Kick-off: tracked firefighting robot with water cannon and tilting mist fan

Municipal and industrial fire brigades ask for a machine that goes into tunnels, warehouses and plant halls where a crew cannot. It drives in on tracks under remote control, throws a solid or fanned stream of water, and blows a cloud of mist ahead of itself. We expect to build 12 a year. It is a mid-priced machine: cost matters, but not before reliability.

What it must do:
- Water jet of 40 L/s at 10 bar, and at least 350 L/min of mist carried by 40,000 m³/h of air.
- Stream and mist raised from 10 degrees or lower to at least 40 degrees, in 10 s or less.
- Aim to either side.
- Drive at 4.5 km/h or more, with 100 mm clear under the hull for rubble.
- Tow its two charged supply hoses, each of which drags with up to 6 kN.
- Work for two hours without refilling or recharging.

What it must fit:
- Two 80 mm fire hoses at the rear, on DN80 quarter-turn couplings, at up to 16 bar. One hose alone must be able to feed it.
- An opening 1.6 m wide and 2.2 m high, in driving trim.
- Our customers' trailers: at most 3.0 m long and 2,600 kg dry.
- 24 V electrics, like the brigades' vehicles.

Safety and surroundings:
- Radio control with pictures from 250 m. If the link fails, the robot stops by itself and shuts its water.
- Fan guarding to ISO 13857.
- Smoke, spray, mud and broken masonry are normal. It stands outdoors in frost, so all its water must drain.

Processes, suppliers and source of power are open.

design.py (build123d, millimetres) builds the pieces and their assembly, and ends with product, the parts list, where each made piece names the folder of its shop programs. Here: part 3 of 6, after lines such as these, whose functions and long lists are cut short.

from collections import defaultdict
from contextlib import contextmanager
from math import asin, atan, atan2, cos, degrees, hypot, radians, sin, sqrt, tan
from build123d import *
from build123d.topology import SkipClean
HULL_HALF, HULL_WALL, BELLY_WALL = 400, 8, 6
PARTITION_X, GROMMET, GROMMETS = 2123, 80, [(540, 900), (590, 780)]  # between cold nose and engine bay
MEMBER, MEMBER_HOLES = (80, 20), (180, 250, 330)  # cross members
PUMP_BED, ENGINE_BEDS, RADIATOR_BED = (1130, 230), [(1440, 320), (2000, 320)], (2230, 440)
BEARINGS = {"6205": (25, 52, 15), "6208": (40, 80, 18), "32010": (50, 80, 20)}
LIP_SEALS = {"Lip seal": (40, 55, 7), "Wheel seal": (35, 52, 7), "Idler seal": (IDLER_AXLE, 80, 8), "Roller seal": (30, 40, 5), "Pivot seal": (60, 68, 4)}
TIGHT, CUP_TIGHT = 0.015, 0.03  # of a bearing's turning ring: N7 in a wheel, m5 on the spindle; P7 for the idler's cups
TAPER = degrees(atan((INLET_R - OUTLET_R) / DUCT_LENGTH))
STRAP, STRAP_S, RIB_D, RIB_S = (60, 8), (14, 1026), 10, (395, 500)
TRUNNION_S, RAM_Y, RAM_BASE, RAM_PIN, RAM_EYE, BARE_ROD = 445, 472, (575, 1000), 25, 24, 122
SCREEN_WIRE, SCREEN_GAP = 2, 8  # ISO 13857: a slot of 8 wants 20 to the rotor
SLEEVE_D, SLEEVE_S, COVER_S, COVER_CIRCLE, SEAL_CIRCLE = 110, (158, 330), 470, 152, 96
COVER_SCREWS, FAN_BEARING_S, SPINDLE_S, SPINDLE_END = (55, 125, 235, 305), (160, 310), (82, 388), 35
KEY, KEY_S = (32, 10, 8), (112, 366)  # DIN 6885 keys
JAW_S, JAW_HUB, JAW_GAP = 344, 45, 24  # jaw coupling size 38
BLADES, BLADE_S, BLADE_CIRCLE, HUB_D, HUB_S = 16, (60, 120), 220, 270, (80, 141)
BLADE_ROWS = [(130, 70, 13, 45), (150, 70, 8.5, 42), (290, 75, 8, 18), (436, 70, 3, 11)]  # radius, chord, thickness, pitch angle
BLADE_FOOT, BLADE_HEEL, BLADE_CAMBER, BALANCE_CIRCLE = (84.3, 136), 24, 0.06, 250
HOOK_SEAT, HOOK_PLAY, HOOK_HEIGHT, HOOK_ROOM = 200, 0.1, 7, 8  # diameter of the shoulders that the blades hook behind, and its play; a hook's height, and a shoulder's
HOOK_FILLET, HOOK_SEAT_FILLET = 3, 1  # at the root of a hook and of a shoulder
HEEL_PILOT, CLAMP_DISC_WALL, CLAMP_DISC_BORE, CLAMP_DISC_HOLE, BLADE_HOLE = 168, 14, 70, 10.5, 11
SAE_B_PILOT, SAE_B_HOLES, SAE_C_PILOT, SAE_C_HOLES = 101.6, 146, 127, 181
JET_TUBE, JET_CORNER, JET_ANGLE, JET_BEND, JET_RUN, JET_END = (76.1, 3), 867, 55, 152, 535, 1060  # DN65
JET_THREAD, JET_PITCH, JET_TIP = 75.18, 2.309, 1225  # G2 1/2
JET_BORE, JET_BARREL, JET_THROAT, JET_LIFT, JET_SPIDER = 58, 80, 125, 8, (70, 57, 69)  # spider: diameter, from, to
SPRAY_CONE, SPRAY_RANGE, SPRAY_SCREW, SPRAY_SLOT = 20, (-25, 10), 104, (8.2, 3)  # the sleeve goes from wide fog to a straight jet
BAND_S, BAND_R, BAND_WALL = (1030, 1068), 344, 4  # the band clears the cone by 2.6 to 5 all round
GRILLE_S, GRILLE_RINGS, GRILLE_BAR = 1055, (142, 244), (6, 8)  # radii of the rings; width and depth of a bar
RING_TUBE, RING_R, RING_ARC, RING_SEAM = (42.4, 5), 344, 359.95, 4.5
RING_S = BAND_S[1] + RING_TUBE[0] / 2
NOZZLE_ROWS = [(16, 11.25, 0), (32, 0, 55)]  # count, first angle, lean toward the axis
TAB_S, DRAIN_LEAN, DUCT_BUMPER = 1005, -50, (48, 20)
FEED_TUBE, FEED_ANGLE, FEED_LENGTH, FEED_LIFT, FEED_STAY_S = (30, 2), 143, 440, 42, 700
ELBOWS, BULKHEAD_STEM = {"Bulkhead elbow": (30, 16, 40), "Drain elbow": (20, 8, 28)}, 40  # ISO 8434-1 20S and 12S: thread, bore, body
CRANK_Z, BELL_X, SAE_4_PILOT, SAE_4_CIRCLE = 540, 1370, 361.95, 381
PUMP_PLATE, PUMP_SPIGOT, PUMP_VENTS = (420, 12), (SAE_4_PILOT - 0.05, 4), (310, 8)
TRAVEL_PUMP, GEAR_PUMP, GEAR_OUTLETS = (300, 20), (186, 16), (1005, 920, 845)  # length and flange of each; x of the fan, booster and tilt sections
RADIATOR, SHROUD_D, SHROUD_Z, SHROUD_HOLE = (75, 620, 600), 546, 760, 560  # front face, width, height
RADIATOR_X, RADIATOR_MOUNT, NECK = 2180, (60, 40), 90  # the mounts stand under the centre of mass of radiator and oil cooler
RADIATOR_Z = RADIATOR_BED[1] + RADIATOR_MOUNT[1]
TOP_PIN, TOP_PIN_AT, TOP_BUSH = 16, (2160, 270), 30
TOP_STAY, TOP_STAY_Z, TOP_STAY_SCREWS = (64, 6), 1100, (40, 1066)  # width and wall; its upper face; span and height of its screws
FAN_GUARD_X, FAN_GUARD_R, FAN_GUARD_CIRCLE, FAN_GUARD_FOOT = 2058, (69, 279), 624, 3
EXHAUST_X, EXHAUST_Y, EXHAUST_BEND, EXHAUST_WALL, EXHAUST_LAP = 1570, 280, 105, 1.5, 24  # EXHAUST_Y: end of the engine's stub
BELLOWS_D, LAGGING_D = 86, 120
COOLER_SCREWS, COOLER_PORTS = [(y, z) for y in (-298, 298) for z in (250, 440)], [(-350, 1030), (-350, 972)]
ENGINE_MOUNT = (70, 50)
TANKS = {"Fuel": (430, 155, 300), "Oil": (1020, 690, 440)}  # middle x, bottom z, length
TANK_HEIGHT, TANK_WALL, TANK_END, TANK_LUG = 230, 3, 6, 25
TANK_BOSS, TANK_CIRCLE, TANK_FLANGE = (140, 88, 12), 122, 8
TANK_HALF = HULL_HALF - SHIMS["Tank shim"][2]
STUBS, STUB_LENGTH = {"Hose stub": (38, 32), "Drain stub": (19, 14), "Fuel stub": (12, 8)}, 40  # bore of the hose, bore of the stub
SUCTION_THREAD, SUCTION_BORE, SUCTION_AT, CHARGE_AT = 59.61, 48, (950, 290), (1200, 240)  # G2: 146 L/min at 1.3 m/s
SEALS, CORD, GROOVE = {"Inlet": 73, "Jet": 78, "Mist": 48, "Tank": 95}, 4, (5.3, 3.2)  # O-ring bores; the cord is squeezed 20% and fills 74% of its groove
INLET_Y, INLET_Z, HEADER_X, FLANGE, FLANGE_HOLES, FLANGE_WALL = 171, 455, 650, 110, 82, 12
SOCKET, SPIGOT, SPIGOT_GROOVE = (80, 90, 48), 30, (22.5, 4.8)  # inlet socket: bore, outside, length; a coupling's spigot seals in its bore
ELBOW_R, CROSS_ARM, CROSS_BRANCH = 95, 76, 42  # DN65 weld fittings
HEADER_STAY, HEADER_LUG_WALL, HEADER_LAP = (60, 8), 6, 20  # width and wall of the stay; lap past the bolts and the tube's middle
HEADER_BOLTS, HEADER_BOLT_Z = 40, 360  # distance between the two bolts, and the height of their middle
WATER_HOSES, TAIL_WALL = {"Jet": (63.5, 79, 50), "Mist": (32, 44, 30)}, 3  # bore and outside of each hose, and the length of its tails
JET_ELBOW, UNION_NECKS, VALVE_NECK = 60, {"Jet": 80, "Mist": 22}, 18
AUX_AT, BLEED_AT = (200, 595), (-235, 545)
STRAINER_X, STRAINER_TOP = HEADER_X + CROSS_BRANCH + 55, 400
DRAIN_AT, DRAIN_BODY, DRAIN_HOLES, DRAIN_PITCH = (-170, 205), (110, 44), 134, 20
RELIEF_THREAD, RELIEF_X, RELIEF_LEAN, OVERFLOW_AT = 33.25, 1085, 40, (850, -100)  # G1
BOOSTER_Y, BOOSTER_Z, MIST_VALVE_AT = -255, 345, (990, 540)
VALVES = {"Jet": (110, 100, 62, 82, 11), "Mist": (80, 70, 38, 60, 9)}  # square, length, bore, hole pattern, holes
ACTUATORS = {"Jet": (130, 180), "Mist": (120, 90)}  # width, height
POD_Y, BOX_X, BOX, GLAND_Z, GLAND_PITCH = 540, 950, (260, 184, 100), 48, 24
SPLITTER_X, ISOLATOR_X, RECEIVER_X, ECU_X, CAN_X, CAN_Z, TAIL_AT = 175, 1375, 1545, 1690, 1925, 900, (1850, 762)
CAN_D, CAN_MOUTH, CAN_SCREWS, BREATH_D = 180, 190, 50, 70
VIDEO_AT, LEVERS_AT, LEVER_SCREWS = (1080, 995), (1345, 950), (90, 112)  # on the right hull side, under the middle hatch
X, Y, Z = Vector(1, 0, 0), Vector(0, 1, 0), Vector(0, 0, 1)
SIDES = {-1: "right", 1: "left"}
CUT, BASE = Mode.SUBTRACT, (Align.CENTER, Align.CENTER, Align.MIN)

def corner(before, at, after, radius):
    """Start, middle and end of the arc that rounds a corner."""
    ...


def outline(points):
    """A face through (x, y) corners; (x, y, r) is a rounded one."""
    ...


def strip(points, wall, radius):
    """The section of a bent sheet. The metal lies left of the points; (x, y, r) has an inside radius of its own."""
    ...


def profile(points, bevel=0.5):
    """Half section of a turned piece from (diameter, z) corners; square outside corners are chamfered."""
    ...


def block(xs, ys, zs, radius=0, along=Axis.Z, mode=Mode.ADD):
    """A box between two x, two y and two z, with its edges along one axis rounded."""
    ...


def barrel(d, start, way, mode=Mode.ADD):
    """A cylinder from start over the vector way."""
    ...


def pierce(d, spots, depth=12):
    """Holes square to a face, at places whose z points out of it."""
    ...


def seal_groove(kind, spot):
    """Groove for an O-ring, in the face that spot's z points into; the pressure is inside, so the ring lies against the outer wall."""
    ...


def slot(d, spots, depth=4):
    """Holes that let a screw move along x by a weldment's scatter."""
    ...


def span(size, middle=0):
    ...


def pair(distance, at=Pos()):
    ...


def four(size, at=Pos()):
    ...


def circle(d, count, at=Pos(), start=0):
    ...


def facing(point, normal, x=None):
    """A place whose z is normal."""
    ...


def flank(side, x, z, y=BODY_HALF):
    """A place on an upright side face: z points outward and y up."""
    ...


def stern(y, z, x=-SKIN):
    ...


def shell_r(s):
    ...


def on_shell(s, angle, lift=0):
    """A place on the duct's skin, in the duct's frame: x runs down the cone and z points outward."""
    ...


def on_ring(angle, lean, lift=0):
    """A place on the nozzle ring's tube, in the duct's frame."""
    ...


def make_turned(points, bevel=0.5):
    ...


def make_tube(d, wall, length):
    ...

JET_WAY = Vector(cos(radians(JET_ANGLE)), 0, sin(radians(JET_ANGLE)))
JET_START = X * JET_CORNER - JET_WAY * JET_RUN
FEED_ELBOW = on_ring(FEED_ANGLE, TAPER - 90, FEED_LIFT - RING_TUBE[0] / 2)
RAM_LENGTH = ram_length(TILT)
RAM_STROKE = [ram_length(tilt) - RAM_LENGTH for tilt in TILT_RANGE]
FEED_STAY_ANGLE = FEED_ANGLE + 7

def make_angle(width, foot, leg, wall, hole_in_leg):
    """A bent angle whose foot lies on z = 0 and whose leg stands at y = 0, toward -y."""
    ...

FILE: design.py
def make_lip_seal(name):
    shaft, seat, width = LIP_SEALS[name]
    rim = min(3, (seat - shaft) / 4)
    return make_turned([(shaft - 0.2, 0), (seat + 0.2, 0), (seat + 0.2, width), (seat - rim, width), (seat - rim, 2), (shaft + rim + 1, 2), (shaft + rim, width - 1), (shaft - 0.2, width - 1)], 0)


SPINDLE_SEATS = [  # diameter, from, to: hub, two bearings with their seals, coupling
    (SPINDLE_END - 0.05, SPINDLE_S[0], HUB_S[1]),
    (BEARINGS["6208"][0] + TIGHT, HUB_S[1], FAN_BEARING_S[0] + BEARINGS["6208"][2]),
    (BEARINGS["6208"][0] + TIGHT, FAN_BEARING_S[1], JAW_S),
    (SPINDLE_END + TIGHT, JAW_S, SPINDLE_S[1]),
]


def make_spindle(stock=0):
    """stock: what the lathe leaves on each seat's diameter for the grinder."""
    s0, s1 = SPINDLE_S
    seats = [(d + stock, s) for d, *ends in SPINDLE_SEATS for s in ends]
    with BuildPart() as spindle:
        revolve(profile([(0, s0), *seats[:4], (48, seats[3][1]), (48, seats[4][1]), *seats[4:], (0, s1)]), Axis.Z)
        with BuildSketch(Plane.YZ.offset(SPINDLE_END / 2 - 5)):
            with Locations(*[(0, s) for s in KEY_S]):
                SlotOverall(KEY[0], KEY[1], rotation=90)
        extrude(amount=10, mode=CUT)
        barrel(12, (0, 0, s0), Z * 28, CUT)
        barrel(8, (0, 0, s1), Z * -10, CUT)
    return spindle.part


def make_key():
    with BuildPart() as key:
        with BuildSketch():
            SlotOverall(KEY[0] - 0.1, KEY[1] - 0.02)
        extrude(amount=KEY[2])
    return key.part


def keyed_bore(d, z0, z1, key=KEY[1]):
    barrel(d, (0, 0, z0), Z * (z1 - z0), CUT)
    block((0, d / 2 + 3.3), span(key), (z0, z1), mode=CUT)


def make_jaw_coupling():
    s0, s1 = JAW_S, JAW_S + 2 * JAW_HUB + JAW_GAP
    with BuildPart() as coupling:
        revolve(profile([(0, s0), (66, s0), (66, s0 + 37), (80, s0 + 37), (80, s1 - 37), (66, s1 - 37), (66, s1), (0, s1)], 1), Axis.Z)
        keyed_bore(SPINDLE_END, s0, s0 + JAW_HUB)
        keyed_bore(22.2, s1 - JAW_HUB, s1, 6.35)
    return coupling.part


def sae_flange(holes, d, spot, wall):
    """Two-bolt flange to SAE J744."""
    tip, side = 0.72 * holes, 0.49 * holes
    extrude(spot * outline([(-tip, 0, d + 2), (0, -side, 0.8 * side), (tip, 0, d + 2), (0, side, 0.8 * side)]), wall, dir=Z)
    pierce(d, pair(holes, spot), wall)


def make_fan_motor():
    with BuildPart() as motor:
        revolve(profile([(0, COVER_S + 60), (30.2, COVER_S + 60), (30.2, COVER_S - 9), (SAE_B_PILOT - 0.05, COVER_S - 9), (SAE_B_PILOT - 0.05, COVER_S), (108, COVER_S), (108, COVER_S + 125), (0, COVER_S + 125)], 1), Axis.Z)
        block((-50, 56), span(112), (COVER_S + 125, COVER_S + 180), 14)
        sae_flange(SAE_B_HOLES, 14, Pos(0, 0, COVER_S), 16)
        barrel(30.2, (0, 0, COVER_S - 9), Z * 69, CUT)
        for y in span(56):
            barrel(32, (50, y, COVER_S + 152), X * 26)
    return motor.part

def make_fan_motor_shaft():
    with BuildPart() as shaft:
        revolve(profile([(0, COVER_S - 45), (22.18, COVER_S - 45), (22.18, COVER_S - 12), (30, COVER_S - 12), (30, COVER_S + 59.8), (0, COVER_S + 59.8)]), Axis.Z)
        block((0, 14), span(6.33), (COVER_S - 42, COVER_S - 16))
    return shaft.part


def hook_shoulder(face):
    """Corners of the shoulder that holds the blades' hooks, from its floor to the clamping face; the chamfer clears a hook's fillet."""
    return [(HOOK_SEAT, face + HOOK_ROOM, HOOK_SEAT_FILLET), (HOOK_SEAT, face + HOOK_FILLET), (HOOK_SEAT + 2 * HOOK_FILLET, face)]


def make_fan_hub(grooved=True):
    """The blades' front hooks lie in the groove round its pilot, and bear on the groove's outer wall"""
    (s0, s1), face = HUB_S, BLADE_S[1]
    groove = [(HEEL_PILOT, face + HOOK_ROOM, HOOK_SEAT_FILLET), *hook_shoulder(face)] if grooved else [(HEEL_PILOT, face)]
    with BuildPart() as hub:
        revolve(profile([(SPINDLE_END, s0), (80, s0), (80, face - 12), (HEEL_PILOT, face - 12), *groove, (HUB_D, face), (HUB_D, s1), (SPINDLE_END, s1)]), Axis.Z)
        keyed_bore(SPINDLE_END, s0, s1)
        pierce(10, circle(BLADE_CIRCLE, BLADES, Pos(0, 0, s1)), s1 - BLADE_S[1])
    return hub.part


def make_clamp_disc():
    """Its rim closes round the blades' rear hooks. The built rotor is balanced to G6.3 with screws and washers in the outer ring of holes"""
    with BuildPart() as disc:
        revolve(profile([(CLAMP_DISC_BORE, HOOK_ROOM), *hook_shoulder(0), (HUB_D, 0), (HUB_D, CLAMP_DISC_WALL), (CLAMP_DISC_BORE, CLAMP_DISC_WALL)]), Axis.Z)
        pierce(CLAMP_DISC_HOLE, circle(BLADE_CIRCLE, BLADES), CLAMP_DISC_WALL)
        pierce(6, circle(BALANCE_CIRCLE, BLADES, start=180 / BLADES), CLAMP_DISC_WALL)
    return disc.part


def camber(chord, pitch, rise=0, land=0):
    """Nose, crown and tail of a blade's section in y and s; rise lifts the crown along s, and land the two edges."""
    middle, way = Vector(0, sum(BLADE_S) / 2), Vector(1, 0).rotate(Axis.Z, pitch)
    crown = middle + Y * ((rise - BLADE_CAMBER * chord) / way.X)
    return middle - way * (chord / 2) + Y * land, crown, middle + way * (chord / 2) + Y * land


def make_blade_parting():
    """All that lies downstream of the blade's camber lines, where its wax die parts."""
    rows = [(BLADE_FOOT[0] - 30, BLADE_HEEL, 0, 0), (BLADE_FOOT[0] + 6, BLADE_HEEL, 0, 0), *BLADE_ROWS, (BLADE_ROWS[-1][0] + 30, *BLADE_ROWS[-1][1:])]
    with BuildPart() as upper:
        for radius, chord, _, pitch in rows:
            nose, crown, tail = camber(chord, pitch)
            with BuildSketch(Plane.YZ.offset(radius)):
                with BuildLine():
                    ThreePointArc(nose, crown, tail)
                    Polyline(tail, (80, tail.Y), (80, BLADE_S[1] + 30), (-80, BLADE_S[1] + 30), (-80, nose.Y), nose)
                make_face()
        loft(ruled=True)
    return upper.part


def make_blade(stock=0):
    """Twisted, cambered blade on a wedge foot; the feet close up to a drum. It points along x, and z is s. At 2,600 rpm it bends at 110 and 383 Hz
    and twists at 696: 15% or more from two and three a turn (87, 130 Hz) and from the seven vanes (303, 607 Hz), and clear of flutter at a tip
    speed of 119 m/s. A hook on each face of the foot passes its pull to the shoulders of hub and clamp disc; its screw only clamps.
    stock: on the casting's two clamping faces and the flanks of its hooks"""
    wedge = tan(radians(180 / BLADES - 0.2))
    (s0, s1), flank_d = BLADE_S, HOOK_SEAT - HOOK_PLAY + 2 * stock
    rear, front = ([(0, s + way * HOOK_HEIGHT), (flank_d, s + way * HOOK_HEIGHT), (flank_d, s + way * stock, HOOK_FILLET), (2 * BLADE_FOOT[1], s + way * stock)] for s, way in ((s0, -1), (s1, 1)))
    with BuildPart() as foot:
        revolve(Rot(0, 0, -90) * profile(rear + front[::-1], 0), Axis.Z, 180)
        with BuildSketch():
            add(outline([(x, side * x * wedge) for x, side in ((BLADE_FOOT[0], 1), (BLADE_FOOT[0], -1), (HUB_D, -1), (HUB_D, 1))]))
        extrude(amount=HUB_S[1], mode=Mode.INTERSECT)
    with BuildPart() as blade:
        for radius, chord, thickness, pitch in BLADE_ROWS:
            back, belly = (camber(chord, pitch, way * thickness / 2, way * 0.9) for way in (-1, 1))
            with BuildSketch(Plane.YZ.offset(radius)):
                with BuildLine():
                    ThreePointArc(*back)
                    Line(back[2], belly[2])
                    ThreePointArc(*belly[::-1])
                    Line(belly[0], back[0])
                make_face()
        loft(ruled=True)
        add(foot.part)
        fillet([edge for edge in blade.edges() if all(abs(hypot(v.X, v.Y) - BLADE_FOOT[1]) < 0.01 and BLADE_S[0] + 1 < v.Z < BLADE_S[1] - 1 for v in edge.vertices())], 1)
        if not stock:
            pierce(BLADE_HOLE, [Pos(BLADE_CIRCLE / 2, 0)], BLADE_S[1])
    return blade.part


def elbow_port(name):
    return Pos(-ELBOWS[name][2] - 6, 0, ELBOWS[name][2] / 2 + 16)


def make_bulkhead_elbow(name):
    """Leads an oil line through the cone; its outer port points to -x. Sheet and lock nut leave 26 of the stem for the hose's nut"""
    (d, bore, body), port = ELBOWS[name], elbow_port(name).position
    with BuildPart() as elbow:
        block(span(body), span(body), (0, body + 16), 4)
        barrel(d, (0, 0, 0), Z * -BULKHEAD_STEM)
        barrel(d, port, X * -port.X)
        barrel(bore, (0, 0, -BULKHEAD_STEM), Z * (BULKHEAD_STEM + port.Z + bore / 2 + 1), CUT)
        barrel(bore - 0.2, port, X * -port.X, CUT)
    return elbow.part


def make_jet_pipe():
    start, middle, end = corner(JET_START, X * JET_CORNER, X * JET_END, JET_BEND)
    with BuildPart() as pipe:
        with BuildLine():
            Line(JET_START, start)
            ThreePointArc(start, middle, end)
            Line(end, X * JET_END)
        with BuildSketch(Plane(JET_START, z_dir=JET_WAY)):
            Circle(JET_TUBE[0] / 2)
            Circle(JET_TUBE[0] / 2 - JET_TUBE[1], mode=CUT)
        sweep()
    return pipe.part


def make_jet_nipple():
    """Weld socket with a G2 1/2 thread; z = 0 is the pipe's end."""
    return make_turned([(JET_TUBE[0] + 0.4, -14), (86, -14), (86, 20), (70, 20), (70, 26), (JET_THREAD, 26), (JET_THREAD, 50), (60, 50), (60, 0), (JET_TUBE[0] + 0.4, 0)], 1)


def make_jet_nozzle():
    """Barrel of the spray nozzle, with a G2 1/2 thread; z = 0 is the pipe's end, as on its spider, baffle and sleeve."""
    (seat, rear, front), mouth = JET_SPIDER, JET_BARREL - 4
    end = JET_THROAT + (mouth - JET_BORE) / 2
    with BuildPart() as nozzle:
        revolve(profile([(JET_THREAD, 20), (96, 20), (96, 64), (JET_BARREL - 0.15, 64), (JET_BARREL - 0.15, end), (mouth, end), (JET_BORE, JET_THROAT), (JET_BORE, front, 0), (seat, front), (seat, rear, 0),
                         (78, rear), (78, 51), (JET_THREAD, 51)], 1), Axis.Z)
        with BuildSketch(Plane.YZ.offset(JET_BARREL / 2 - SPRAY_SLOT[1])):
            with Locations((0, SPRAY_SCREW + sum(SPRAY_RANGE) / 2)):
                SlotCenterToCenter(SPRAY_RANGE[1] - SPRAY_RANGE[0], SPRAY_SLOT[0], rotation=90)
        extrude(amount=10, mode=CUT)
    return nozzle.part


def make_jet_spider():
    """Holds the baffle in the stream; the gasket traps it in the barrel"""
    seat, rear, front = JET_SPIDER
    with BuildPart() as spider:
        with BuildSketch(Plane.XY.offset(rear)):
            Circle(seat / 2 - 0.15)
            Circle(JET_BORE / 2, mode=CUT)
            Circle(11)
            for turn in (0, 90):
                Rectangle(JET_BORE + 2, 6, rotation=turn)
        extrude(amount=front - rear)
        pierce(11, [Pos(0, 0, rear)], 15)
    return spider.part


def make_jet_baffle():
    """Leaves a conical gap of 5.7, or 960 mm2, in the barrel's mouth: 40 L/s at 10 bar"""
    foot, apex = JET_SPIDER[2], JET_THROAT + JET_LIFT - JET_BORE / 2
    with BuildPart() as baffle:
        revolve(profile([(0, foot), (20, foot), (20, apex + 10), (68, apex + 34), (68, apex + 40), (0, apex + 40)]), Axis.Z)
        barrel(10, (0, 0, foot), Z * 24, CUT)
    return baffle.part


def make_spray_sleeve():
    """Turns the sheet of water that leaves the baffle into a cone; a screw clamps it in the barrel's slot."""
    rear, tip, flare = SPRAY_SCREW - 12, JET_TIP - JET_END, 15
    with BuildPart() as sleeve:
        revolve(profile([(JET_BARREL, rear), (100, rear), (100, tip - 20), (92, tip), (JET_BARREL + 2 * flare * tan(radians(SPRAY_CONE / 2)), tip), (JET_BARREL, tip - flare)], 1), Axis.Z)
        barrel(8, (0, 0, SPRAY_SCREW), X * 60, CUT)
    return sleeve.part


def make_nozzle_gasket():
    """8 thick in a room of 7; z = 0 is the pipe's end"""
    return make_turned([(60, 49.5), (75, 49.5), (75, 57.5), (60, 57.5)], 0)


def make_union(tube, kind, socket=0):
    """Union with the hose's tail and swaged ferrule, butt-welded or with a socket; z = 0 is the pipe's end and z points into the hose."""
    (tail, hose, length), neck = WATER_HOSES[kind], UNION_NECKS[kind]
    bore, end = tail - 2 * TAIL_WALL, neck + length
    seat = [(tube + 0.3, 0), (tube + 0.3, -socket), (tube + 8, -socket)] if socket else [(tube, 0), (tube + 8, 6)]
    with BuildPart() as union:
        revolve(profile([*seat, (tube + 8, neck), (hose + 6, neck), (hose + 6, end), (hose, end), (hose, neck + 3), (tail, neck + 3), (tail, end), (bore, end), (bore, 0)], 0.3), Axis.Z)
        with BuildSketch(Plane.XY.offset(10 - socket)):
            RegularPolygon(tube / 2 + 10, 8, major_radius=False)
            Circle(bore / 2, mode=CUT)
        extrude(amount=18)
    return union.part


def make_band():
    return make_tube(2 * (BAND_R + BAND_WALL), BAND_WALL, BAND_S[1] - BAND_S[0])


def make_outlet_grille():
    """Keeps arms from the rotor, 915 behind it; ISO 13857 asks 850 for openings up to 120, and these are 96 at most."""
    (width, depth), rim = GRILLE_BAR, BAND_R - 4
    with BuildPart() as grille:
        with BuildSketch():
            for outer, inner in [(BAND_R - 0.1, BAND_R - 7)] + [(r + width / 2, r - width / 2) for r in GRILLE_RINGS[::-1]]:
                Circle(outer)
                Circle(inner, mode=CUT)
            with PolarLocations((rim + GRILLE_RINGS[0]) / 2, 4):
                Rectangle(rim - GRILLE_RINGS[0], width)
        extrude(amount=depth)
    return grille.part


TAB_TIP = (shell_r(TAB_S) + STRAP[1] * cos(radians(TAPER)) - BAND_R - BAND_WALL) / sin(radians(TAPER)) - 0.5


def make_ring_tab():
    """Tacked to the band while it is screwed to the cone."""
    with BuildPart() as tab:
        block((-18, TAB_TIP), span(48), (0, 4), 4)
        slot(9, [Pos()])
    return tab.part


def nozzle_places(lift=0):
    return [on_ring(first + 360 * k / count, lean, lift) for count, first, lean in NOZZLE_ROWS for k in range(count)]


def make_nozzle_ring():
    """Rolled from tube and butt-welded between two nozzles; the weld's root gap is drawn open"""
    (d, wall), arc = RING_TUBE, RING_ARC / 16
    holes = [(10, spot, 8) for spot in nozzle_places() + [on_ring(180, DRAIN_LEAN)]] + [(25, on_ring(FEED_ANGLE, TAPER - 90), 14)]
    with SkipClean(), BuildPart() as ring:
        for k in range(16):
            with BuildSketch(Plane(Rot(RING_SEAM + k * arc, 0, 0) * Pos(RING_S, RING_R, 0) * Rot(0, 0, 200))):
                Circle(d / 2)
                Circle(d / 2 - wall, mode=CUT)
            revolve(axis=Axis.X, revolution_arc=arc, clean=False)
        add([spot * Solid.make_cylinder(size / 2, 2 * depth, Plane((0, 0, -depth))) for size, spot, depth in holes], mode=CUT, clean=False)
    return ring.part


def make_mist_nozzle():
    with BuildPart() as nozzle:
        revolve(profile([(6, -5), (10, -5), (10, 17), (8, 20), (0, 20), (0, 16), (6, 16)], 0), Axis.Z)
        pierce(1.4, circle(4, 3, Pos(0, 0, 18)), 3)
        with BuildSketch():
            RegularPolygon(6, 6, major_radius=False)
            Circle(3, mode=CUT)
        extrude(amount=9)
    return nozzle.part


def make_drain_cock():
    with BuildPart() as cock:
        revolve(profile([(0, -5), (10, -5), (10, 0), (14, 0), (14, 6), (20, 8), (20, 26), (12, 28), (12, 34), (0, 34)], 0), Axis.Z)
        barrel(7, (0, 0, 17), Y * 18)
        block(span(6), (15, 19), (8, 34))
    return cock.part


def make_feed_elbow():
    """Forged elbow with a spigot for the ring; its socket points to -x."""
    d, wall = FEED_TUBE
    with BuildPart() as elbow:
        Sphere(18)
        barrel(36, (0, 0, 0), X * -34)
        barrel(32, (0, 0, 0), Z * (RING_TUBE[0] / 2 + 0.2 - FEED_LIFT))
        barrel(24.8, (0, 0, 0), Z * (13 - FEED_LIFT))
        barrel(d - 2 * wall, (4, 0, 0), X * -38, CUT)
        barrel(d + 0.3, (-24, 0, 0), X * -10, CUT)
        barrel(21, (0, 0, 0), Z * -FEED_LIFT, CUT)
    return elbow.part


def make_feed_pipe():
    return make_tube(*FEED_TUBE, FEED_LENGTH)


FEED_STAY = on_shell(FEED_STAY_S, FEED_STAY_ANGLE, STRAP[1])
FEED_SEEN = (FEED_STAY.inverse() * FEED_ELBOW * Pos(FEED_STAY_S - RING_S, 0)).position
FEED_FOOT = FEED_SEEN.Y - FEED_TUBE[0] / 2 - 0.35


def make_feed_stay():
    return make_angle(40, FEED_FOOT + 13, FEED_SEEN.Z + 12, 4, False)


def make_ram_barrel():
    """Tilt cylinder, 50 bore, along z from its lower eye, with load-holding valves."""
    top = RAM_LENGTH - BARE_ROD
    floor = top - 40 - (RAM_STROKE[1] - RAM_STROKE[0]) - 50
    with BuildPart() as ram:
        revolve(profile([(0, 36), (60, 36), (60, top), (28.1, top), (28.1, top - 40), (50, top - 40), (50, floor), (0, floor)], 0), Axis.Z)
        block(span(44), span(RAM_EYE), (0, 36))
        barrel(58, (0, -RAM_EYE / 2, 0), Y * RAM_EYE)
        barrel(RAM_PIN, (0, -RAM_EYE / 2, 0), Y * RAM_EYE, CUT)
        block((-72, -27), span(50), (40, 90))
        barrel(20, (-28, 0, top - 55), X * -26)
        barrel(10, (-44, 0, 90), Z * (top - 145))
    return ram.part


def make_ram_rod():
    piston = RAM_LENGTH - BARE_ROD - 40 - RAM_STROKE[1]
    with BuildPart() as rod:
        revolve(profile([(0, piston - 50), (49.9, piston - 50), (49.9, piston), (28, piston), (28, RAM_LENGTH - 31), (20, RAM_LENGTH - 24), (0, RAM_LENGTH - 24)], 0), Axis.Z)
        barrel(62, (0, -RAM_EYE / 2, RAM_LENGTH), Y * RAM_EYE)
        barrel(RAM_PIN, (0, -RAM_EYE / 2, RAM_LENGTH), Y * RAM_EYE, CUT)
    return rod.part


# ======================================================================== Machinery
ENGINE_FEET = [(x, y, z + ENGINE_MOUNT[1]) for x, z in ENGINE_BEDS for y in span(2 * MEMBER_HOLES[1])]
BELL = facing((BELL_X, 0, CRANK_Z), -X, Y)
GEAR_SEAT = BELL * Pos(0, 0, PUMP_PLATE[1] + TRAVEL_PUMP[0])
INTAKE = (1522, -230, CAN_Z)
COOLANT, ENGINE_OUTLET, ENGINE_INLET = [(-270, 1040), (265, 520)], (1935, -120), (1850, 190)  # the radiator's necks in y and z, and the engine's in x and y
ENGINE_FAN = facing((0, 0, SHROUD_Z), X)


def make_engine():
    with BuildPart() as engine:
        block((1470, 2030), span(280), (400, 830), 20, Axis.X)
        block((1510, 1940), span(250), (290, 410), 30, Axis.X)
        block((1490, 2010), span(240), (820, 935))
        block((1505, 1995), span(180), (920, 1020), 35, Axis.X)
        barrel(404, (BELL_X, 0, CRANK_Z), X * 100)
        for x, y, z in ENGINE_FEET:
            block(span(70, x), (y * 0.4, y * 1.14), (z, z + 14))
            block(span(14, x + 20), (y * 0.4, y * 0.85), (z, z + 90))
        for side, (x, y, z) in zip(SIDES, (INTAKE, (EXHAUST_X, EXHAUST_Y, CAN_Z))):
            barrel(84, (1480, side * 150, z), X * 460)
            barrel(BREATH_D, (x, y, z), Y * (side * 150 - y))
            barrel(BREATH_D - 8, (x, y, z), Y * (side * 150 - y), CUT)
        barrel(130, (1580, 185, 975), X * 190)  # turbocharger
        barrel(56, (1740, 200, 1030), Y * -360)
        block((1600, 1900), (-200, -110), (920, 1065), 15, Axis.X)  # aftercooler
        block((1510, 1660), span(150), (1000, 1095), 20)  # header tank, under the deck lid
        barrel(44, (1545, 0, 1095), Z * 18)
        barrel(110, (1470, 185, 560), X * 230)  # starter
        barrel(135, (1820, 195, 730), X * 150)  # alternator
        block((1720, 1930), (-215, -130), (620, 760), 15, Axis.X)  # injection pump
        barrel(92, (1640, -130, 500), Y * -120)  # oil filter
        barrel(60, (ENGINE_OUTLET[0], -40, 1000), Z * 70)  # thermostat
        barrel(38, (*ENGINE_OUTLET, COOLANT[0][1]), Y * 80)
        barrel(44, (ENGINE_INLET[0] - 55, 0, COOLANT[1][1]), Y * (ENGINE_INLET[1] + 22))
        barrel(38, (*ENGINE_INLET, COOLANT[1][1]), X * -55)
        barrel(150, (2030, 0, CRANK_Z), X * 18)
        barrel(120, (2030, 0, SHROUD_Z), X * 85)
        with Locations(*circle(300, 7, ENGINE_FAN * Pos(0, 0, 2097))):
            Box(210, 70, 4, rotation=(25, 0, 0))
        with Locations(BELL):
            Cylinder(SAE_4_PILOT / 2, 30, mode=CUT)
            Cylinder(15.7, 130, mode=CUT)
        pierce(10, circle(SAE_4_CIRCLE, 12, BELL, 15), 22)
        pierce(13.5, [Pos(*foot) for foot in ENGINE_FEET], 15)
    return engine.part


def make_mount(d, height):
    with BuildPart() as mount:
        revolve(profile([(0, -14), (12, -14), (12, 0), (d, 0), (d, 4), (d - 10, height / 2), (d, height - 4), (d, height), (0, height)], 0), Axis.Z)
        barrel(12, (0, 0, height), Z * -20, CUT)
    return mount.part


def make_pump_plate():
    """From the SAE 4 flywheel housing to an SAE C pump; spigot and bore hold the shaft within 0.05 of the crank's axis."""
    with BuildPart() as plate:
        (d, wall), (spigot, depth) = PUMP_PLATE, PUMP_SPIGOT
        revolve(profile([(SAE_C_PILOT, -depth), (spigot - 1, -depth), (spigot, 0.5 - depth), (spigot, 0), (d, 0), (d, wall), (SAE_C_PILOT, wall)], 0), Axis.Z)
        pierce(11, circle(SAE_4_CIRCLE, 12, start=15), 15)
        pierce(16, pair(SAE_C_HOLES), 15)
        pierce(6.6, circle(*PUMP_VENTS), 15)  # they air and drain the coupling
    return plate.part


def through_drive(z):
    return pair(SAE_B_HOLES, Pos(0, 0, z) * Rot(0, 0, 90))


def make_travel_pump():
    """Its SAE C shaft of 14 teeth takes all of the engine's 380 N m. The SAE B through-drive has the B-B spline of 15 teeth, good for 340 N m;
    the gear pump asks 192, and 209 with all its reliefs blowing."""
    length, flange = TRAVEL_PUMP
    with BuildPart() as pump:
        revolve(profile([(0, -70), (31.2, -70), (31.2, -12), (SAE_C_PILOT - 0.05, -12), (SAE_C_PILOT - 0.05, 0), (0, 0)], 0), Axis.Z)
        block(span(116), (-90, 90), (0, length), 22)
        sae_flange(SAE_C_HOLES, 17.5, Pos(), flange)
        for z in (85, 215):
            block(span(70), (-120, -80), span(90, z), 8, Axis.Y)
        barrel(SAE_B_PILOT, (0, 0, length), Z * -11, CUT)
        barrel(25.2, (0, 0, length), Z * -48, CUT)
        pierce(12, through_drive(length), 24)
    return pump.part


def make_gear_pump():
    """Three sections on an SAE B flange: one for the fan, one for booster and rear couplings, and a small one for the tilt alone."""
    length, flange = GEAR_PUMP
    with BuildPart() as pump:
        revolve(profile([(0, -46), (25, -46), (25, -9), (SAE_B_PILOT - 0.05, -9), (SAE_B_PILOT - 0.05, 0), (0, 0)], 0), Axis.Z)
        sae_flange(SAE_B_HOLES, 14, Rot(0, 0, 90), flange)
        block(span(100), span(116), (flange, length), 20)
        block(span(76), span(76), (length, length + 54), 16)
        barrel(SUCTION_BORE + 3, (0, 0, GEAR_SEAT.position.X - SUCTION_AT[0]), X * 85)  # common inlet
    return pump.part


def make_radiator():
    """Its foot, z = 0, stands on two rubber mounts, and two pins in rubber bushes hold its top; its shroud and its two necks reach back through the partition."""
    (front, width, height), fan, foot = RADIATOR, SHROUD_Z - RADIATOR_Z, RADIATOR_BED[0] - RADIATOR_X
    with BuildPart() as radiator:
        block((-46, front), span(width), (4, height), 10, Axis.Y)
        barrel(SHROUD_D, (-36, 0, fan), X * -64)
        barrel(SHROUD_D - 6, (-30, 0, fan), X * -70, CUT)
        block((-43, -25), span(width - 40), (60, height - 60), mode=CUT)
        block(span(70, foot), span(2 * MEMBER_HOLES[2] + RADIATOR_MOUNT[0]), (0, 8))
        for y, z in COOLANT:
            barrel(38, (-NECK, y, z - RADIATOR_Z), X * (NECK - 44))
        for side in SIDES:
            barrel(TOP_PIN, (TOP_PIN_AT[0] - RADIATOR_X, side * TOP_PIN_AT[1], height), Z * 34)
        with Locations(*[Pos(front / 2 - 14, 20 * k - 280, height / 2) for k in range(29)]):
            Box(front + 30, 10, height - 120, mode=CUT)
        pierce(13.5, [Pos(foot, y) for y in span(2 * MEMBER_HOLES[2])], 9)
        pierce(8, cooler_screws(), 16)
    return radiator.part


def make_radiator_stay():
    """Screwed to the left hull side, or turned round to the right one; x = 0 is the radiator's pin, which 3 g load with 330 N."""
    (width, wall), (apart, z), y = TOP_STAY, TOP_STAY_SCREWS, TOP_PIN_AT[1]
    with BuildPart() as stay:
        extrude(Plane.YZ * strip([(TANK_HALF, z - 14), (TANK_HALF, TOP_STAY_Z), (y - 28, TOP_STAY_Z)], wall, wall), width / 2, both=True)
        pierce(TOP_BUSH, [Pos(0, y, TOP_STAY_Z)])
        pierce(8, pair(apart, flank(1, 0, z, TANK_HALF)))
    return stay.part


def make_stay_bush():
    """Pressed into its stay from below, z = 0; its flange is caught between stay and radiator."""
    bore, d, flange = TOP_PIN - 0.5, TOP_BUSH + 1, TOP_BUSH + 10
    return make_turned([(bore, -12), (flange, -12), (flange, 0), (d, 0), (d, 10), (bore, 10)])


def fan_guard_screws(rise=0):
    return circle(FAN_GUARD_CIRCLE, 4, stern(0, SHROUD_Z, PARTITION_X - rise), 45)


def make_fan_guard():
    """Half of the wire basket behind the engine's fan, which it clears by 21; z is the product's x. Its rings are drawn square"""
    pitch, (inner, outer), foot = SCREEN_WIRE + SCREEN_GAP, FAN_GUARD_R, FAN_GUARD_CIRCLE / 2
    rings = [(r, FAN_GUARD_X) for r in range(inner, outer + 1, pitch)] + [(outer, FAN_GUARD_X + k * pitch) for k in (1, 2)]
    with BuildPart() as guard:
        with BuildSketch(Plane.XZ.rotated((0, 0, -89.5))):
            with Locations(*rings):
                Rectangle(SCREEN_WIRE, SCREEN_WIRE)
        revolve(axis=Axis.Z, revolution_arc=179)
        for angle in (-87, -45, 0, 45, 87):
            way, leg = X.rotate(Axis.Z, angle), abs(angle) == 45
            barrel(5, way * (inner - 1.5) + Z * (FAN_GUARD_X - 2), way * ((foot - 10 if leg else outer + 8) - inner))
            barrel(4, way * (outer + 2) + Z * (FAN_GUARD_X - 2), Z * (2 * pitch + 3.5))
            if leg:
                barrel(6, way * (foot - 16) + Z * (FAN_GUARD_X - 5), Z * (PARTITION_X - FAN_GUARD_X + 4))
                with Locations(Rot(0, 0, angle) * Pos(foot - 5, 0, PARTITION_X - FAN_GUARD_FOOT / 2)):
                    Box(30, 20, FAN_GUARD_FOOT)
                pierce(7, [Pos(way * foot + Z * PARTITION_X)])
    return guard.part


EXHAUST = facing((EXHAUST_X, EXHAUST_Y, CAN_Z), Y)
BELLOWS_LENGTH, EXHAUST_REACH = POD_Y - EXHAUST_BEND - EXHAUST_Y, CAN_X - CAN_MOUTH - EXHAUST_X
SILENCER_MOUTH = facing((EXHAUST_REACH, 0, POD_Y - EXHAUST_Y), X)


def make_exhaust_socket():
    """The widened end of a pipe, over a stub that ends at z = 0."""
    d, wall = BREATH_D, 2 * EXHAUST_WALL
    return make_turned([(d - wall, -6), (d, -6), (d + wall, 0), (d + wall, EXHAUST_LAP), (d, EXHAUST_LAP), (d, 0)], 0)


def make_exhaust_bellows():
    """Takes up the pipe's growth of 3 and the engine's roll of 5 each way. z = 0 is the end of the engine's stub, as on bend and lagging."""
    folds = [(d, 14 + 13 * k + z) for k in range(10) for d, z in ((BREATH_D, 0), (BELLOWS_D, 4), (BELLOWS_D, 7), (BREATH_D, 11))]
    outside = [(BREATH_D, 6), *folds, (BREATH_D, BELLOWS_LENGTH)]
    with BuildPart() as bellows:
        revolve(profile(outside + [(d - 2 * EXHAUST_WALL, z) for d, z in outside[::-1]], 0), Axis.Z)
        add(Rot(180, 0, 0) * make_exhaust_socket())
    return bellows.part


def make_exhaust_sweep(d, bore):
    """A tube from the bellows round the bend to the silencer's socket."""
    start, end = Z * BELLOWS_LENGTH, SILENCER_MOUTH.position - X * 6
    arc = corner(start, Z * end.Z, end, EXHAUST_BEND)
    with BuildPart() as tube:
        with BuildLine():
            ThreePointArc(*arc)
            Line(arc[2], end)
        with BuildSketch(Plane(start)):
            Circle(d / 2)
            Circle(bore / 2, mode=CUT)
        sweep()
    return tube.part


def make_exhaust_bend():
    with BuildPart() as bend:
        add(make_exhaust_sweep(BREATH_D, BREATH_D - 2 * EXHAUST_WALL))
        add(SILENCER_MOUTH * make_exhaust_socket())
    return bend.part


def make_exhaust_lagging():
    """On a pipe at 500 C its skin stays near 100 C, and it passes 120 W."""
    with BuildPart() as lagging:
        add(make_exhaust_sweep(LAGGING_D, BREATH_D))
        add(Pos(0, 0, 2) * make_tube(LAGGING_D, (LAGGING_D - BELLOWS_D) / 2, BELLOWS_LENGTH - 2))
    return lagging.part


def make_exhaust_clamp():
    bore = BREATH_D + 2 * EXHAUST_WALL
    with BuildPart() as clamp:
        barrel(bore + 3, (0, 0, 2), Z * 20)
        barrel(12, (-22, bore / 2 + 6.5, 12), X * 44)
        barrel(bore, (0, 0, 2), Z * 20, CUT)
    return clamp.part


def cooler_screws(rise=0):
    return [facing((RADIATOR[0] + rise, *at), X) for at in COOLER_SCREWS]


def make_oil_cooler():
    """Two-pass core on the radiator's face, in the radiator's frame; its pipes reach back through the partition."""
    front, width, height = RADIATOR
    with BuildPart() as cooler:
        block((front, front + 63), span(width - 60), (40, height - 20), 6, Axis.X)
        for z in {z for _, z in COOLER_SCREWS}:
            block((front, front + 5), span(width), span(40, z))
        for y, z in COOLER_PORTS:
            barrel(44, (front + 32, 40 - width / 2, z - RADIATOR_Z), Y * (y + width / 2 - 62))
            barrel(35, (front + 32, y, z - RADIATOR_Z), X * -(front + 32 + NECK))
        with Locations(*[Pos(front + 32, 0, 60 + 20 * k) for k in range(26)]):
            Box(68, width - 150, 10, mode=CUT)
        pierce(9, cooler_screws())
    return cooler.part


def make_tank_trough(kind):
    half = TANKS[kind][2] / 2
    with BuildPart() as trough:
        extrude(Plane.XZ * strip([(-half, TANK_HEIGHT - TANK_WALL), (-half, 0), (half, 0), (half, TANK_HEIGHT - TANK_WALL)], TANK_WALL, 4), TANK_HALF - TANK_END, both=True)
        if kind == "Oil":
            for d, (x, y) in ((SUCTION_BORE + 10, SUCTION_AT), (STUBS["Hose stub"][0], CHARGE_AT)):
                pierce(d + 0.4, [Pos(x - TANKS[kind][0], y)], 4)
    return trough.part


TANK_TOPS = {"Fuel": {"stubs": [("Hose stub", -20, -310), ("Fuel stub", 100, -250), ("Fuel stub", -80, -310), ("Fuel stub", 100, -310)], "unit": (0, 300)},
             "Oil": {"stubs": [("Drain stub", 70, 20)], "unit": (140, -200)}}
DIP_TUBE = TANK_HEIGHT - 2 * TANK_WALL - 12  # under the last of the fuel tank's stubs: filler, return, vent, supply


def make_tank_lid(kind):
    top = TANK_TOPS[kind]
    with BuildPart() as lid:
        block(span(TANKS[kind][2]), span(2 * (TANK_HALF - TANK_END)), (0, TANK_WALL))
        for name, x, y in top["stubs"]:
            pierce(STUBS[name][0] + 0.4, [Pos(x, y)])
        pierce(TANK_BOSS[1], [Pos(*top["unit"])])
    return lid.part


def make_tank_boss():
    """Seal-welded on a lid inside and out; the lid closes its tapped holes from below."""
    d, bore, wall = TANK_BOSS
    with BuildPart() as boss:
        Cylinder(d / 2, wall, align=BASE)
        Hole(bore / 2)
        pierce(6, circle(TANK_CIRCLE, 3), 15)
    return boss.part


def make_dip_tube():
    return make_tube(STUBS["Fuel stub"][0], 2, DIP_TUBE)


def make_tank_end(kind):
    half, lug = TANKS[kind][2] / 2 + 6, TANK_HEIGHT - TANK_LUG
    with BuildPart() as end:
        with BuildSketch(Plane.XZ):
            right = [(half, -6, 10), (half, lug - 40, 10), (half + 40, lug - 20, 8), (half + 40, TANK_HEIGHT + 6, 8)]
            add(outline(right + [(-x, z, r) for x, z, r in right[::-1]]))
            with Locations(*[(x, lug) for x in span(TANKS[kind][2] + 2 * TANK_LUG)]):
                Circle(4.5, mode=CUT)
        extrude(amount=TANK_END / 2, both=True)
    return end.part


def make_fuel_trough():
    return make_tank_trough("Fuel")


def make_fuel_lid():
    return make_tank_lid("Fuel")


def make_fuel_tank_end():
    return make_tank_end("Fuel")


def make_oil_trough():
    return make_tank_trough("Oil")


def make_oil_lid():
    return make_tank_lid("Oil")


def make_oil_tank_end():
    return make_tank_end("Oil")


def make_oil_baffle():
    """Stands between return and suction, so that the oil rises over it and sheds its air."""
    half = TANKS["Oil"][2] / 2 - TANK_WALL - 0.3
    with BuildPart() as baffle:
        extrude(Plane.XZ * outline([(40 - half, 0), (half - 40, 0), (half, 40), (half, 130), (-half, 130), (-half, 40)]), TANK_WALL / 2, both=True)
    return baffle.part


def make_stub(name):
    """Weld-in hose tail with a bead; z = 0 is the tank's outside."""
    (d, bore), end = STUBS[name], STUB_LENGTH
    return make_turned([(bore, -TANK_WALL), (d, -TANK_WALL), (d, 0), (d + 10, 0), (d + 10, 8), (d, 8), (d, end - 5), (d + 2, end - 5), (d + 2, end), (bore, end)], 0.4)


def make_hose_stub():
    return make_stub("Hose stub")


def make_drain_stub():
    return make_stub("Drain stub")


def make_fuel_stub():
    return make_stub("Fuel stub")


def make_suction_stub():
    """Weld-in nipple with a G2 thread; z = 0 is the tank's outside."""
    tail = SUCTION_BORE + 10
    return make_turned([(SUCTION_BORE, -TANK_WALL), (tail, -TANK_WALL), (tail, 0), (70, 0), (70, 20), (55, 20), (55, 26), (SUCTION_THREAD, 26), (SUCTION_THREAD, 46), (SUCTION_BORE, 46)], 1)

def make_suction_valve():
    """Angle ball valve with the tank's drain plug in its foot; z = 0 is the tank's outside, and its hose tail points along y."""
    drop = TANKS["Oil"][1] - CRANK_Z
    with BuildPart() as valve:
        revolve(profile([(SUCTION_THREAD, 20), (72, 20), (72, 50), (88, 58), (88, 104), (72, 112), (72, drop + 34), (24, drop + 34), (24, drop + 46), (0, drop + 46), (0, drop + 28),
                         (SUCTION_BORE, drop + 28), (SUCTION_BORE, 48), (SUCTION_THREAD, 48)], 0), Axis.Z)
        barrel(SUCTION_BORE + 3, (0, 25, drop), Y * 50)
        barrel(SUCTION_BORE - 2, (0, 0, drop), Y * 75, CUT)
        barrel(16, (-40, 0, 80), X * -18)
        block((-60, -55), span(20), (68, 190))
    return valve.part


def make_tank_unit(d, height):
    """A flanged unit that hangs into a tank: the return filter or the level sender."""
    with BuildPart() as unit:
        pilot, flange = TANK_BOSS[1] - 1, TANK_BOSS[0] - 2
        revolve(profile([(0, -220), (d, -220), (d, -8), (pilot, -8), (pilot, 0), (flange, 0), (flange, TANK_FLANGE), (104, TANK_FLANGE), (104, height), (0, height)], 1), Axis.Z)
        pierce(6.6, circle(TANK_CIRCLE, 3), TANK_FLANGE)
        seal_groove("Tank", Pos())
    return unit.part


SPOOLS = (-20, 20, 60, 100)  # fan, booster, tilt, rear couplings
LEVER_CABLES = {SPOOLS[0]: -36, SPOOLS[2]: -22, SPOOLS[3]: -8}  # the booster has no lever, so it cannot be run against the shut mist valve


def make_valve_block():
    """An inlet with its own relief for each pump section, and four spools with solenoids, three with push-pull cable ends; it stands on z = 0."""
    with BuildPart() as valves:
        block(span(76), span(190), (0, 12), 8)
        block((-120, 172), span(110), (12, 150))
        for x in SPOOLS:
            barrel(34, (x, -25, 150), Z * 50)
        for x in LEVER_CABLES:
            barrel(18, (x, 35, 150), Z * 50)
        for y in (-32, 0, 32):
            barrel(24, (-65, y, 150), Z * 40)
        pierce(13.5, [Pos(0, y) for y in span(MEMBER_HOLES[2] - MEMBER_HOLES[0])], 13)
    return valves.part


def make_lever_box():
    """Three emergency levers, sprung to the middle, that work the valve block through cables; drawn as one solid"""
    with BuildPart() as box:
        block(span(124), (-40, LEVER_SCREWS[1] + 12), (0, 5), 6)
        block(span(120), span(80), (5, 85), 12, Axis.X)
        for x in (-40, 0, 40):
            barrel(8, (x, 0, 85), Z * 80)
            barrel(22, (x, 0, 150), Z * 35)
        pierce(6.6, pair(LEVER_SCREWS[0], Pos(0, LEVER_SCREWS[1])))
    return box.part


def make_hand_pump():
    """With engine or controls dead, its oil lifts both brakes and opens the travel pump's bypasses, so that the robot can be towed; drawn as one solid"""
    with BuildPart() as pump:
        block(span(112), (-40, LEVER_SCREWS[1] + 12), (0, 5), 6)
        block(span(70), (-35, 85), (5, 65), 10, Axis.Y)
        block(span(24), (55, 85), (65, 92), 4, Axis.X)
        barrel(14, (0, 70, 82), Y * -140)
        barrel(24, (0, 0, 40), X * 50)  # let-down valve
        pierce(6.6, pair(LEVER_SCREWS[0], Pos(0, LEVER_SCREWS[1])))
    return pump.part


def make_booster():
    """Centrifugal pump on a hydraulic motor, placed as it stands."""
    (x, bed), (pad, rise) = PUMP_BED, MIST_VALVE_AT
    with BuildPart() as pump:
        block(span(76, x), span(190, BOOSTER_Y), (bed, bed + 12), 8)
        block(span(60, x), span(70, BOOSTER_Y), (bed, BOOSTER_Z))
        barrel(210, (pad + 5, BOOSTER_Y, BOOSTER_Z), X * 70)
        barrel(100, (pad + 70, BOOSTER_Y, BOOSTER_Z), X * 140)
        block((pad + 200, pad + 310), span(96, BOOSTER_Y), span(110, BOOSTER_Z), 16, Axis.X)
        barrel(48, (pad + 10, BOOSTER_Y, BOOSTER_Z), X * -40)
        block((pad, pad + 75), span(80, BOOSTER_Y), (BOOSTER_Z + 80, rise + 40))
        barrel(48, (RELIEF_X, BOOSTER_Y, rise), X * -25)
        barrel(12, (pad + 10, BOOSTER_Y, BOOSTER_Z - 92), X * -25)  # drain
        barrel(38, (pad - 30, BOOSTER_Y, BOOSTER_Z), X * 75, CUT)
        barrel(38, (pad + 42, BOOSTER_Y, BOOSTER_Z), Z * (rise - BOOSTER_Z + 10), CUT)
        barrel(38, (pad, BOOSTER_Y, rise), X * 45, CUT)
        barrel(25, (RELIEF_X, BOOSTER_Y, rise), X * -50, CUT)
        barrel(RELIEF_THREAD, (RELIEF_X, BOOSTER_Y, rise), X * -20, CUT)
        barrel(8, (pad - 15, BOOSTER_Y, BOOSTER_Z - 92), X * 57, CUT)
        barrel(10, (pad + 42, BOOSTER_Y, BOOSTER_Z + 5), Z * -102, CUT)
        pierce(8, four((60, 60), stern(BOOSTER_Y, rise, pad)), 16)
        pierce(13.5, [Pos(x, y, bed) for y in span(MEMBER_HOLES[2] - MEMBER_HOLES[0], BOOSTER_Y)], 13)
    return pump.part


def make_relief_valve():
    """Angle relief valve, drawn shut; its outlet points along x."""
    with BuildPart() as valve:
        revolve(profile([(25, -18), (RELIEF_THREAD, -18), (RELIEF_THREAD, 0), (56, 0), (56, 60), (44, 66), (44, 140), (20, 144), (20, 160), (0, 160), (0, 8), (25, 8)], 0), Axis.Z)
        barrel(32, (0, 0, 32), X * 60)
        barrel(26, (0, 0, 32), X * 60, CUT)
    return valve.part


def make_master_drain():
    """Opens five separate drain lines with one wheel; they enter from -y. Drawn shut as one solid"""
    with BuildPart() as drain:
        block(span(DRAIN_BODY[0]), span(DRAIN_BODY[1]), (-28, 0), 6)
        block(span(DRAIN_HOLES + 18), span(DRAIN_BODY[1] + 14), (0, 4), 6)
        revolve(profile([(0, 4), (16, 4), (16, 16), (50, 16), (50, 26, 4), (0, 26)], 0), Axis.Z)
        pierce(16, [Pos(40, -10)], 16)  # outlet
        pierce(6.6, pair(DRAIN_HOLES))
    return drain.part


def make_bleed_cock():
    with BuildPart() as cock:
        revolve(profile([(0, -32), (16, -32), (16, 0), (26, 0), (26, 40), (14, 44), (14, 60), (0, 60)]), Axis.Z)
        barrel(8, (0, 0, 22), X * 20)
        block((17, 21), span(10), (14, 62))
    return cock.part


def valve_drain(kind):
    """Mouth of the nipple that empties the hose behind a shut valve; it points along x."""
    return Pos(16, -VALVES[kind][2] / 2 - 26, VALVES[kind][1] + VALVE_NECK / 2)


def make_water_valve(kind):
    """Ball valve that a gear motor opens and a damped spring shuts; the water runs along z, and the stem along y."""
    drain = valve_drain(kind).position
    (square, length, bore, pattern, holes), (tail, _, reach) = VALVES[kind], WATER_HOSES[kind]
    with BuildPart() as valve:
        block(span(square), span(square), (0, length), 8)
        barrel(bore + 12, (0, 0, length), Z * VALVE_NECK)
        barrel(tail, (0, 0, length), Z * (VALVE_NECK + reach))
        barrel(30, (0, square / 2, length / 2), Y * 15)
        block(span(ACTUATORS[kind][0]), (square / 2 + 12, square / 2 + 12 + ACTUATORS[kind][1]), span(length + 30, length / 2 + 10), 10, Axis.Y)
        barrel(14, (0, 0, drain.Z), Y * (drain.Y - 7))
        barrel(12, drain, X * -drain.X)
        barrel(9, (0, 0, drain.Z), Y * (drain.Y - 5), CUT)
        barrel(8, drain, X * -drain.X, CUT)
        barrel(bore, (0, 0, 0), Z * (length + VALVE_NECK - 3), CUT)
        barrel(tail - 2 * TAIL_WALL, (0, 0, length), Z * (VALVE_NECK + reach), CUT)
        with Locations((0, 0, length / 2)):
            Sphere(0.75 * bore + 0.05, mode=CUT)
        barrel(14.1, (0, 0, length / 2), Y * (square / 2 + 30), CUT)
        pierce(holes, four((pattern, pattern)), length)
        seal_groove(kind, Pos())
    return valve.part


def make_valve_ball(kind):
    square, length, bore = VALVES[kind][:3]
    with BuildPart() as ball:
        with Locations((0, 0, length / 2)):
            Sphere(0.75 * bore)
        barrel(14, (0, 0, length / 2), Y * (square / 2 + 29.9))
        barrel(bore, (0, 0, 0), Z * length, CUT)
    return ball.part


def make_pipe_flange(holes, bore):
    with BuildPart() as flange:
        block(span(FLANGE), span(FLANGE), (0, FLANGE_WALL), 8)
        Hole(bore / 2)
        pierce(holes, four((FLANGE_HOLES, FLANGE_HOLES)), 15)
    return flange.part


def make_inlet_flange():
    return make_pipe_flange(11, SOCKET[1] + 0.4)


def make_valve_flange():
    """Slip-on flange, welded flush with the end of the cross's arm, which leaves the jet hose room for its loop"""
    return make_pipe_flange(10, JET_TUBE[0] + 0.2)


INLET_PIPE = HEADER_X - ELBOW_R - HULL_WALL - SOCKET[2] + 10


def make_inlet_pipe():
    return make_tube(*JET_TUBE, INLET_PIPE)


def make_inlet_socket():
    """The coupling's O-ring seals in its bore, whatever the thickness of the rear wall, which lies on z = 0."""
    (bore, d, length), pipe = SOCKET, JET_TUBE[0] + 0.4
    return make_turned([(bore + 3, 0), (d, 0), (d, -length), (pipe, -length), (pipe, 10 - length), (70, 10 - length), (70, -26), (bore, -26), (bore, -5)])


def make_weld_elbow(angle=90):
    with BuildPart() as elbow:
        with BuildSketch(Plane.XZ):
            with Locations((ELBOW_R, 0)):
                Circle(JET_TUBE[0] / 2)
                Circle(JET_TUBE[0] / 2 - JET_TUBE[1], mode=CUT)
        revolve(axis=Axis.Z, revolution_arc=angle)
    return elbow.part


def make_weld_cross():
    """Three DN65 arms, a G1 1/2 branch toward +x, and a drain nipple."""
    d, wall = JET_TUBE
    with BuildPart() as cross:
        barrel(d, (0, -CROSS_ARM, 0), Y * 2 * CROSS_ARM)
        barrel(d - 0.2, (0, 0, 0), X * -CROSS_ARM)
        barrel(47.8, (0, 0, 0), X * (CROSS_BRANCH + 20))
        barrel(12, (0, -50, 0), Z * -55)
        barrel(8, (0, -50, 0), Z * -55, CUT)
        barrel(d - 2 * wall, (0, -CROSS_ARM, 0), Y * 2 * CROSS_ARM, CUT)
        barrel(d - 2 * wall - 0.2, (0, 0, 0), X * -CROSS_ARM, CUT)
        barrel(40, (0, 0, 0), X * (CROSS_BRANCH + 20), CUT)
    return cross.part


def make_header_lug():
    """Welded under the manifold's cross, and bolted to its stay through slots and shims. x points up from between its bolts"""
    with BuildPart() as lug:
        block((-HEADER_BOLTS / 2 - HEADER_LAP, INLET_Z - JET_TUBE[0] / 2 - HEADER_BOLT_Z), span(HEADER_STAY[0]), (0, HEADER_LUG_WALL), 3)
        slot(11, pair(HEADER_BOLTS), HEADER_LUG_WALL)
    return lug.part


def make_strainer():
    """Tall basket strainer whose cap stands under the bay's opening; its mouth is at x = 0 and its outlet points to -y."""
    with BuildPart() as strainer:
        barrel(84, (55, 0, -150), Z * (150 + STRAINER_TOP))
        barrel(96, (55, 0, STRAINER_TOP), Z * 25)
        block(span(14, 55), span(80), (STRAINER_TOP, STRAINER_TOP + 50), 5)
        barrel(60, (0, 0, 0), X * 55)
        barrel(48, (55, 0, BOOSTER_Z - INLET_Z), Y * -65)
        barrel(22, (55, 0, 110), X * -75)  # pressure sender
        barrel(12, (55, 0, -150), Z * -15)  # drain
        barrel(12, (55, 0, BLEED_AT[1] - INLET_Z), Y * -56)  # bleed
        barrel(74, (55, 0, -144), Z * (144 + STRAINER_TOP), CUT)
        barrel(47.8, (0, 0, 0), X * 20, CUT)
        barrel(40, (0, 0, 0), X * 55, CUT)
        barrel(38, (55, 0, BOOSTER_Z - INLET_Z), Y * -65, CUT)
        barrel(8, (55, 0, 0), Z * -165, CUT)
        barrel(8, (55, 0, BLEED_AT[1] - INLET_Z), Y * -56, CUT)
    return strainer.part


def make_inlet_coupling():
    """DN80 quarter-turn coupling with a check valve, shown with the hose's half on it."""
    with BuildPart() as coupling:
        block(span(FLANGE), span(FLANGE), (0, 18), 8)
        revolve(profile([(0, -SPIGOT), (SOCKET[0] - 2, -SPIGOT), (SOCKET[0] - 0.1, 1 - SPIGOT), (SOCKET[0] - 0.1, 0), (92, 0), (92, 45), (122, 52), (122, 72), (114, 74), (114, 78),
                         (122, 80), (122, 100), (96, 108), (96, 128), (84, 130), (84, 150), (0, 150)], 0), Axis.Z)
        for z, start in ((62, 0), (90, 90)):
            with Locations(*circle(124, 2, Pos(0, 0, z), start)):
                Box(22, 40, 44)
        with Locations(*circle(104, 4, Pos(0, 0, 112), 45)):
            Box(16, 10, 26)
        barrel(66, (0, 0, -SPIGOT), Z * (SPIGOT + 150), CUT)
        pierce(10, four((FLANGE_HOLES, FLANGE_HOLES)), 18)
        with BuildSketch(Plane.XY.offset(-SPIGOT_GROOVE[0])):
            Circle(SOCKET[0] / 2)
            Circle(SOCKET[0] / 2 - GROOVE[1], mode=CUT)
        extrude(amount=SPIGOT_GROOVE[1] / 2, both=True, mode=CUT)
    return coupling.part


def make_quick_coupling():
    return make_turned([(0, -BULKHEAD_STEM), (20, -BULKHEAD_STEM), (20, 0), (34, 0), (34, 16), (26, 16), (26, 40), (38, 42), (38, 100), (28, 104), (28, 128), (16, 132), (16, 155), (0, 155)], 0.5)
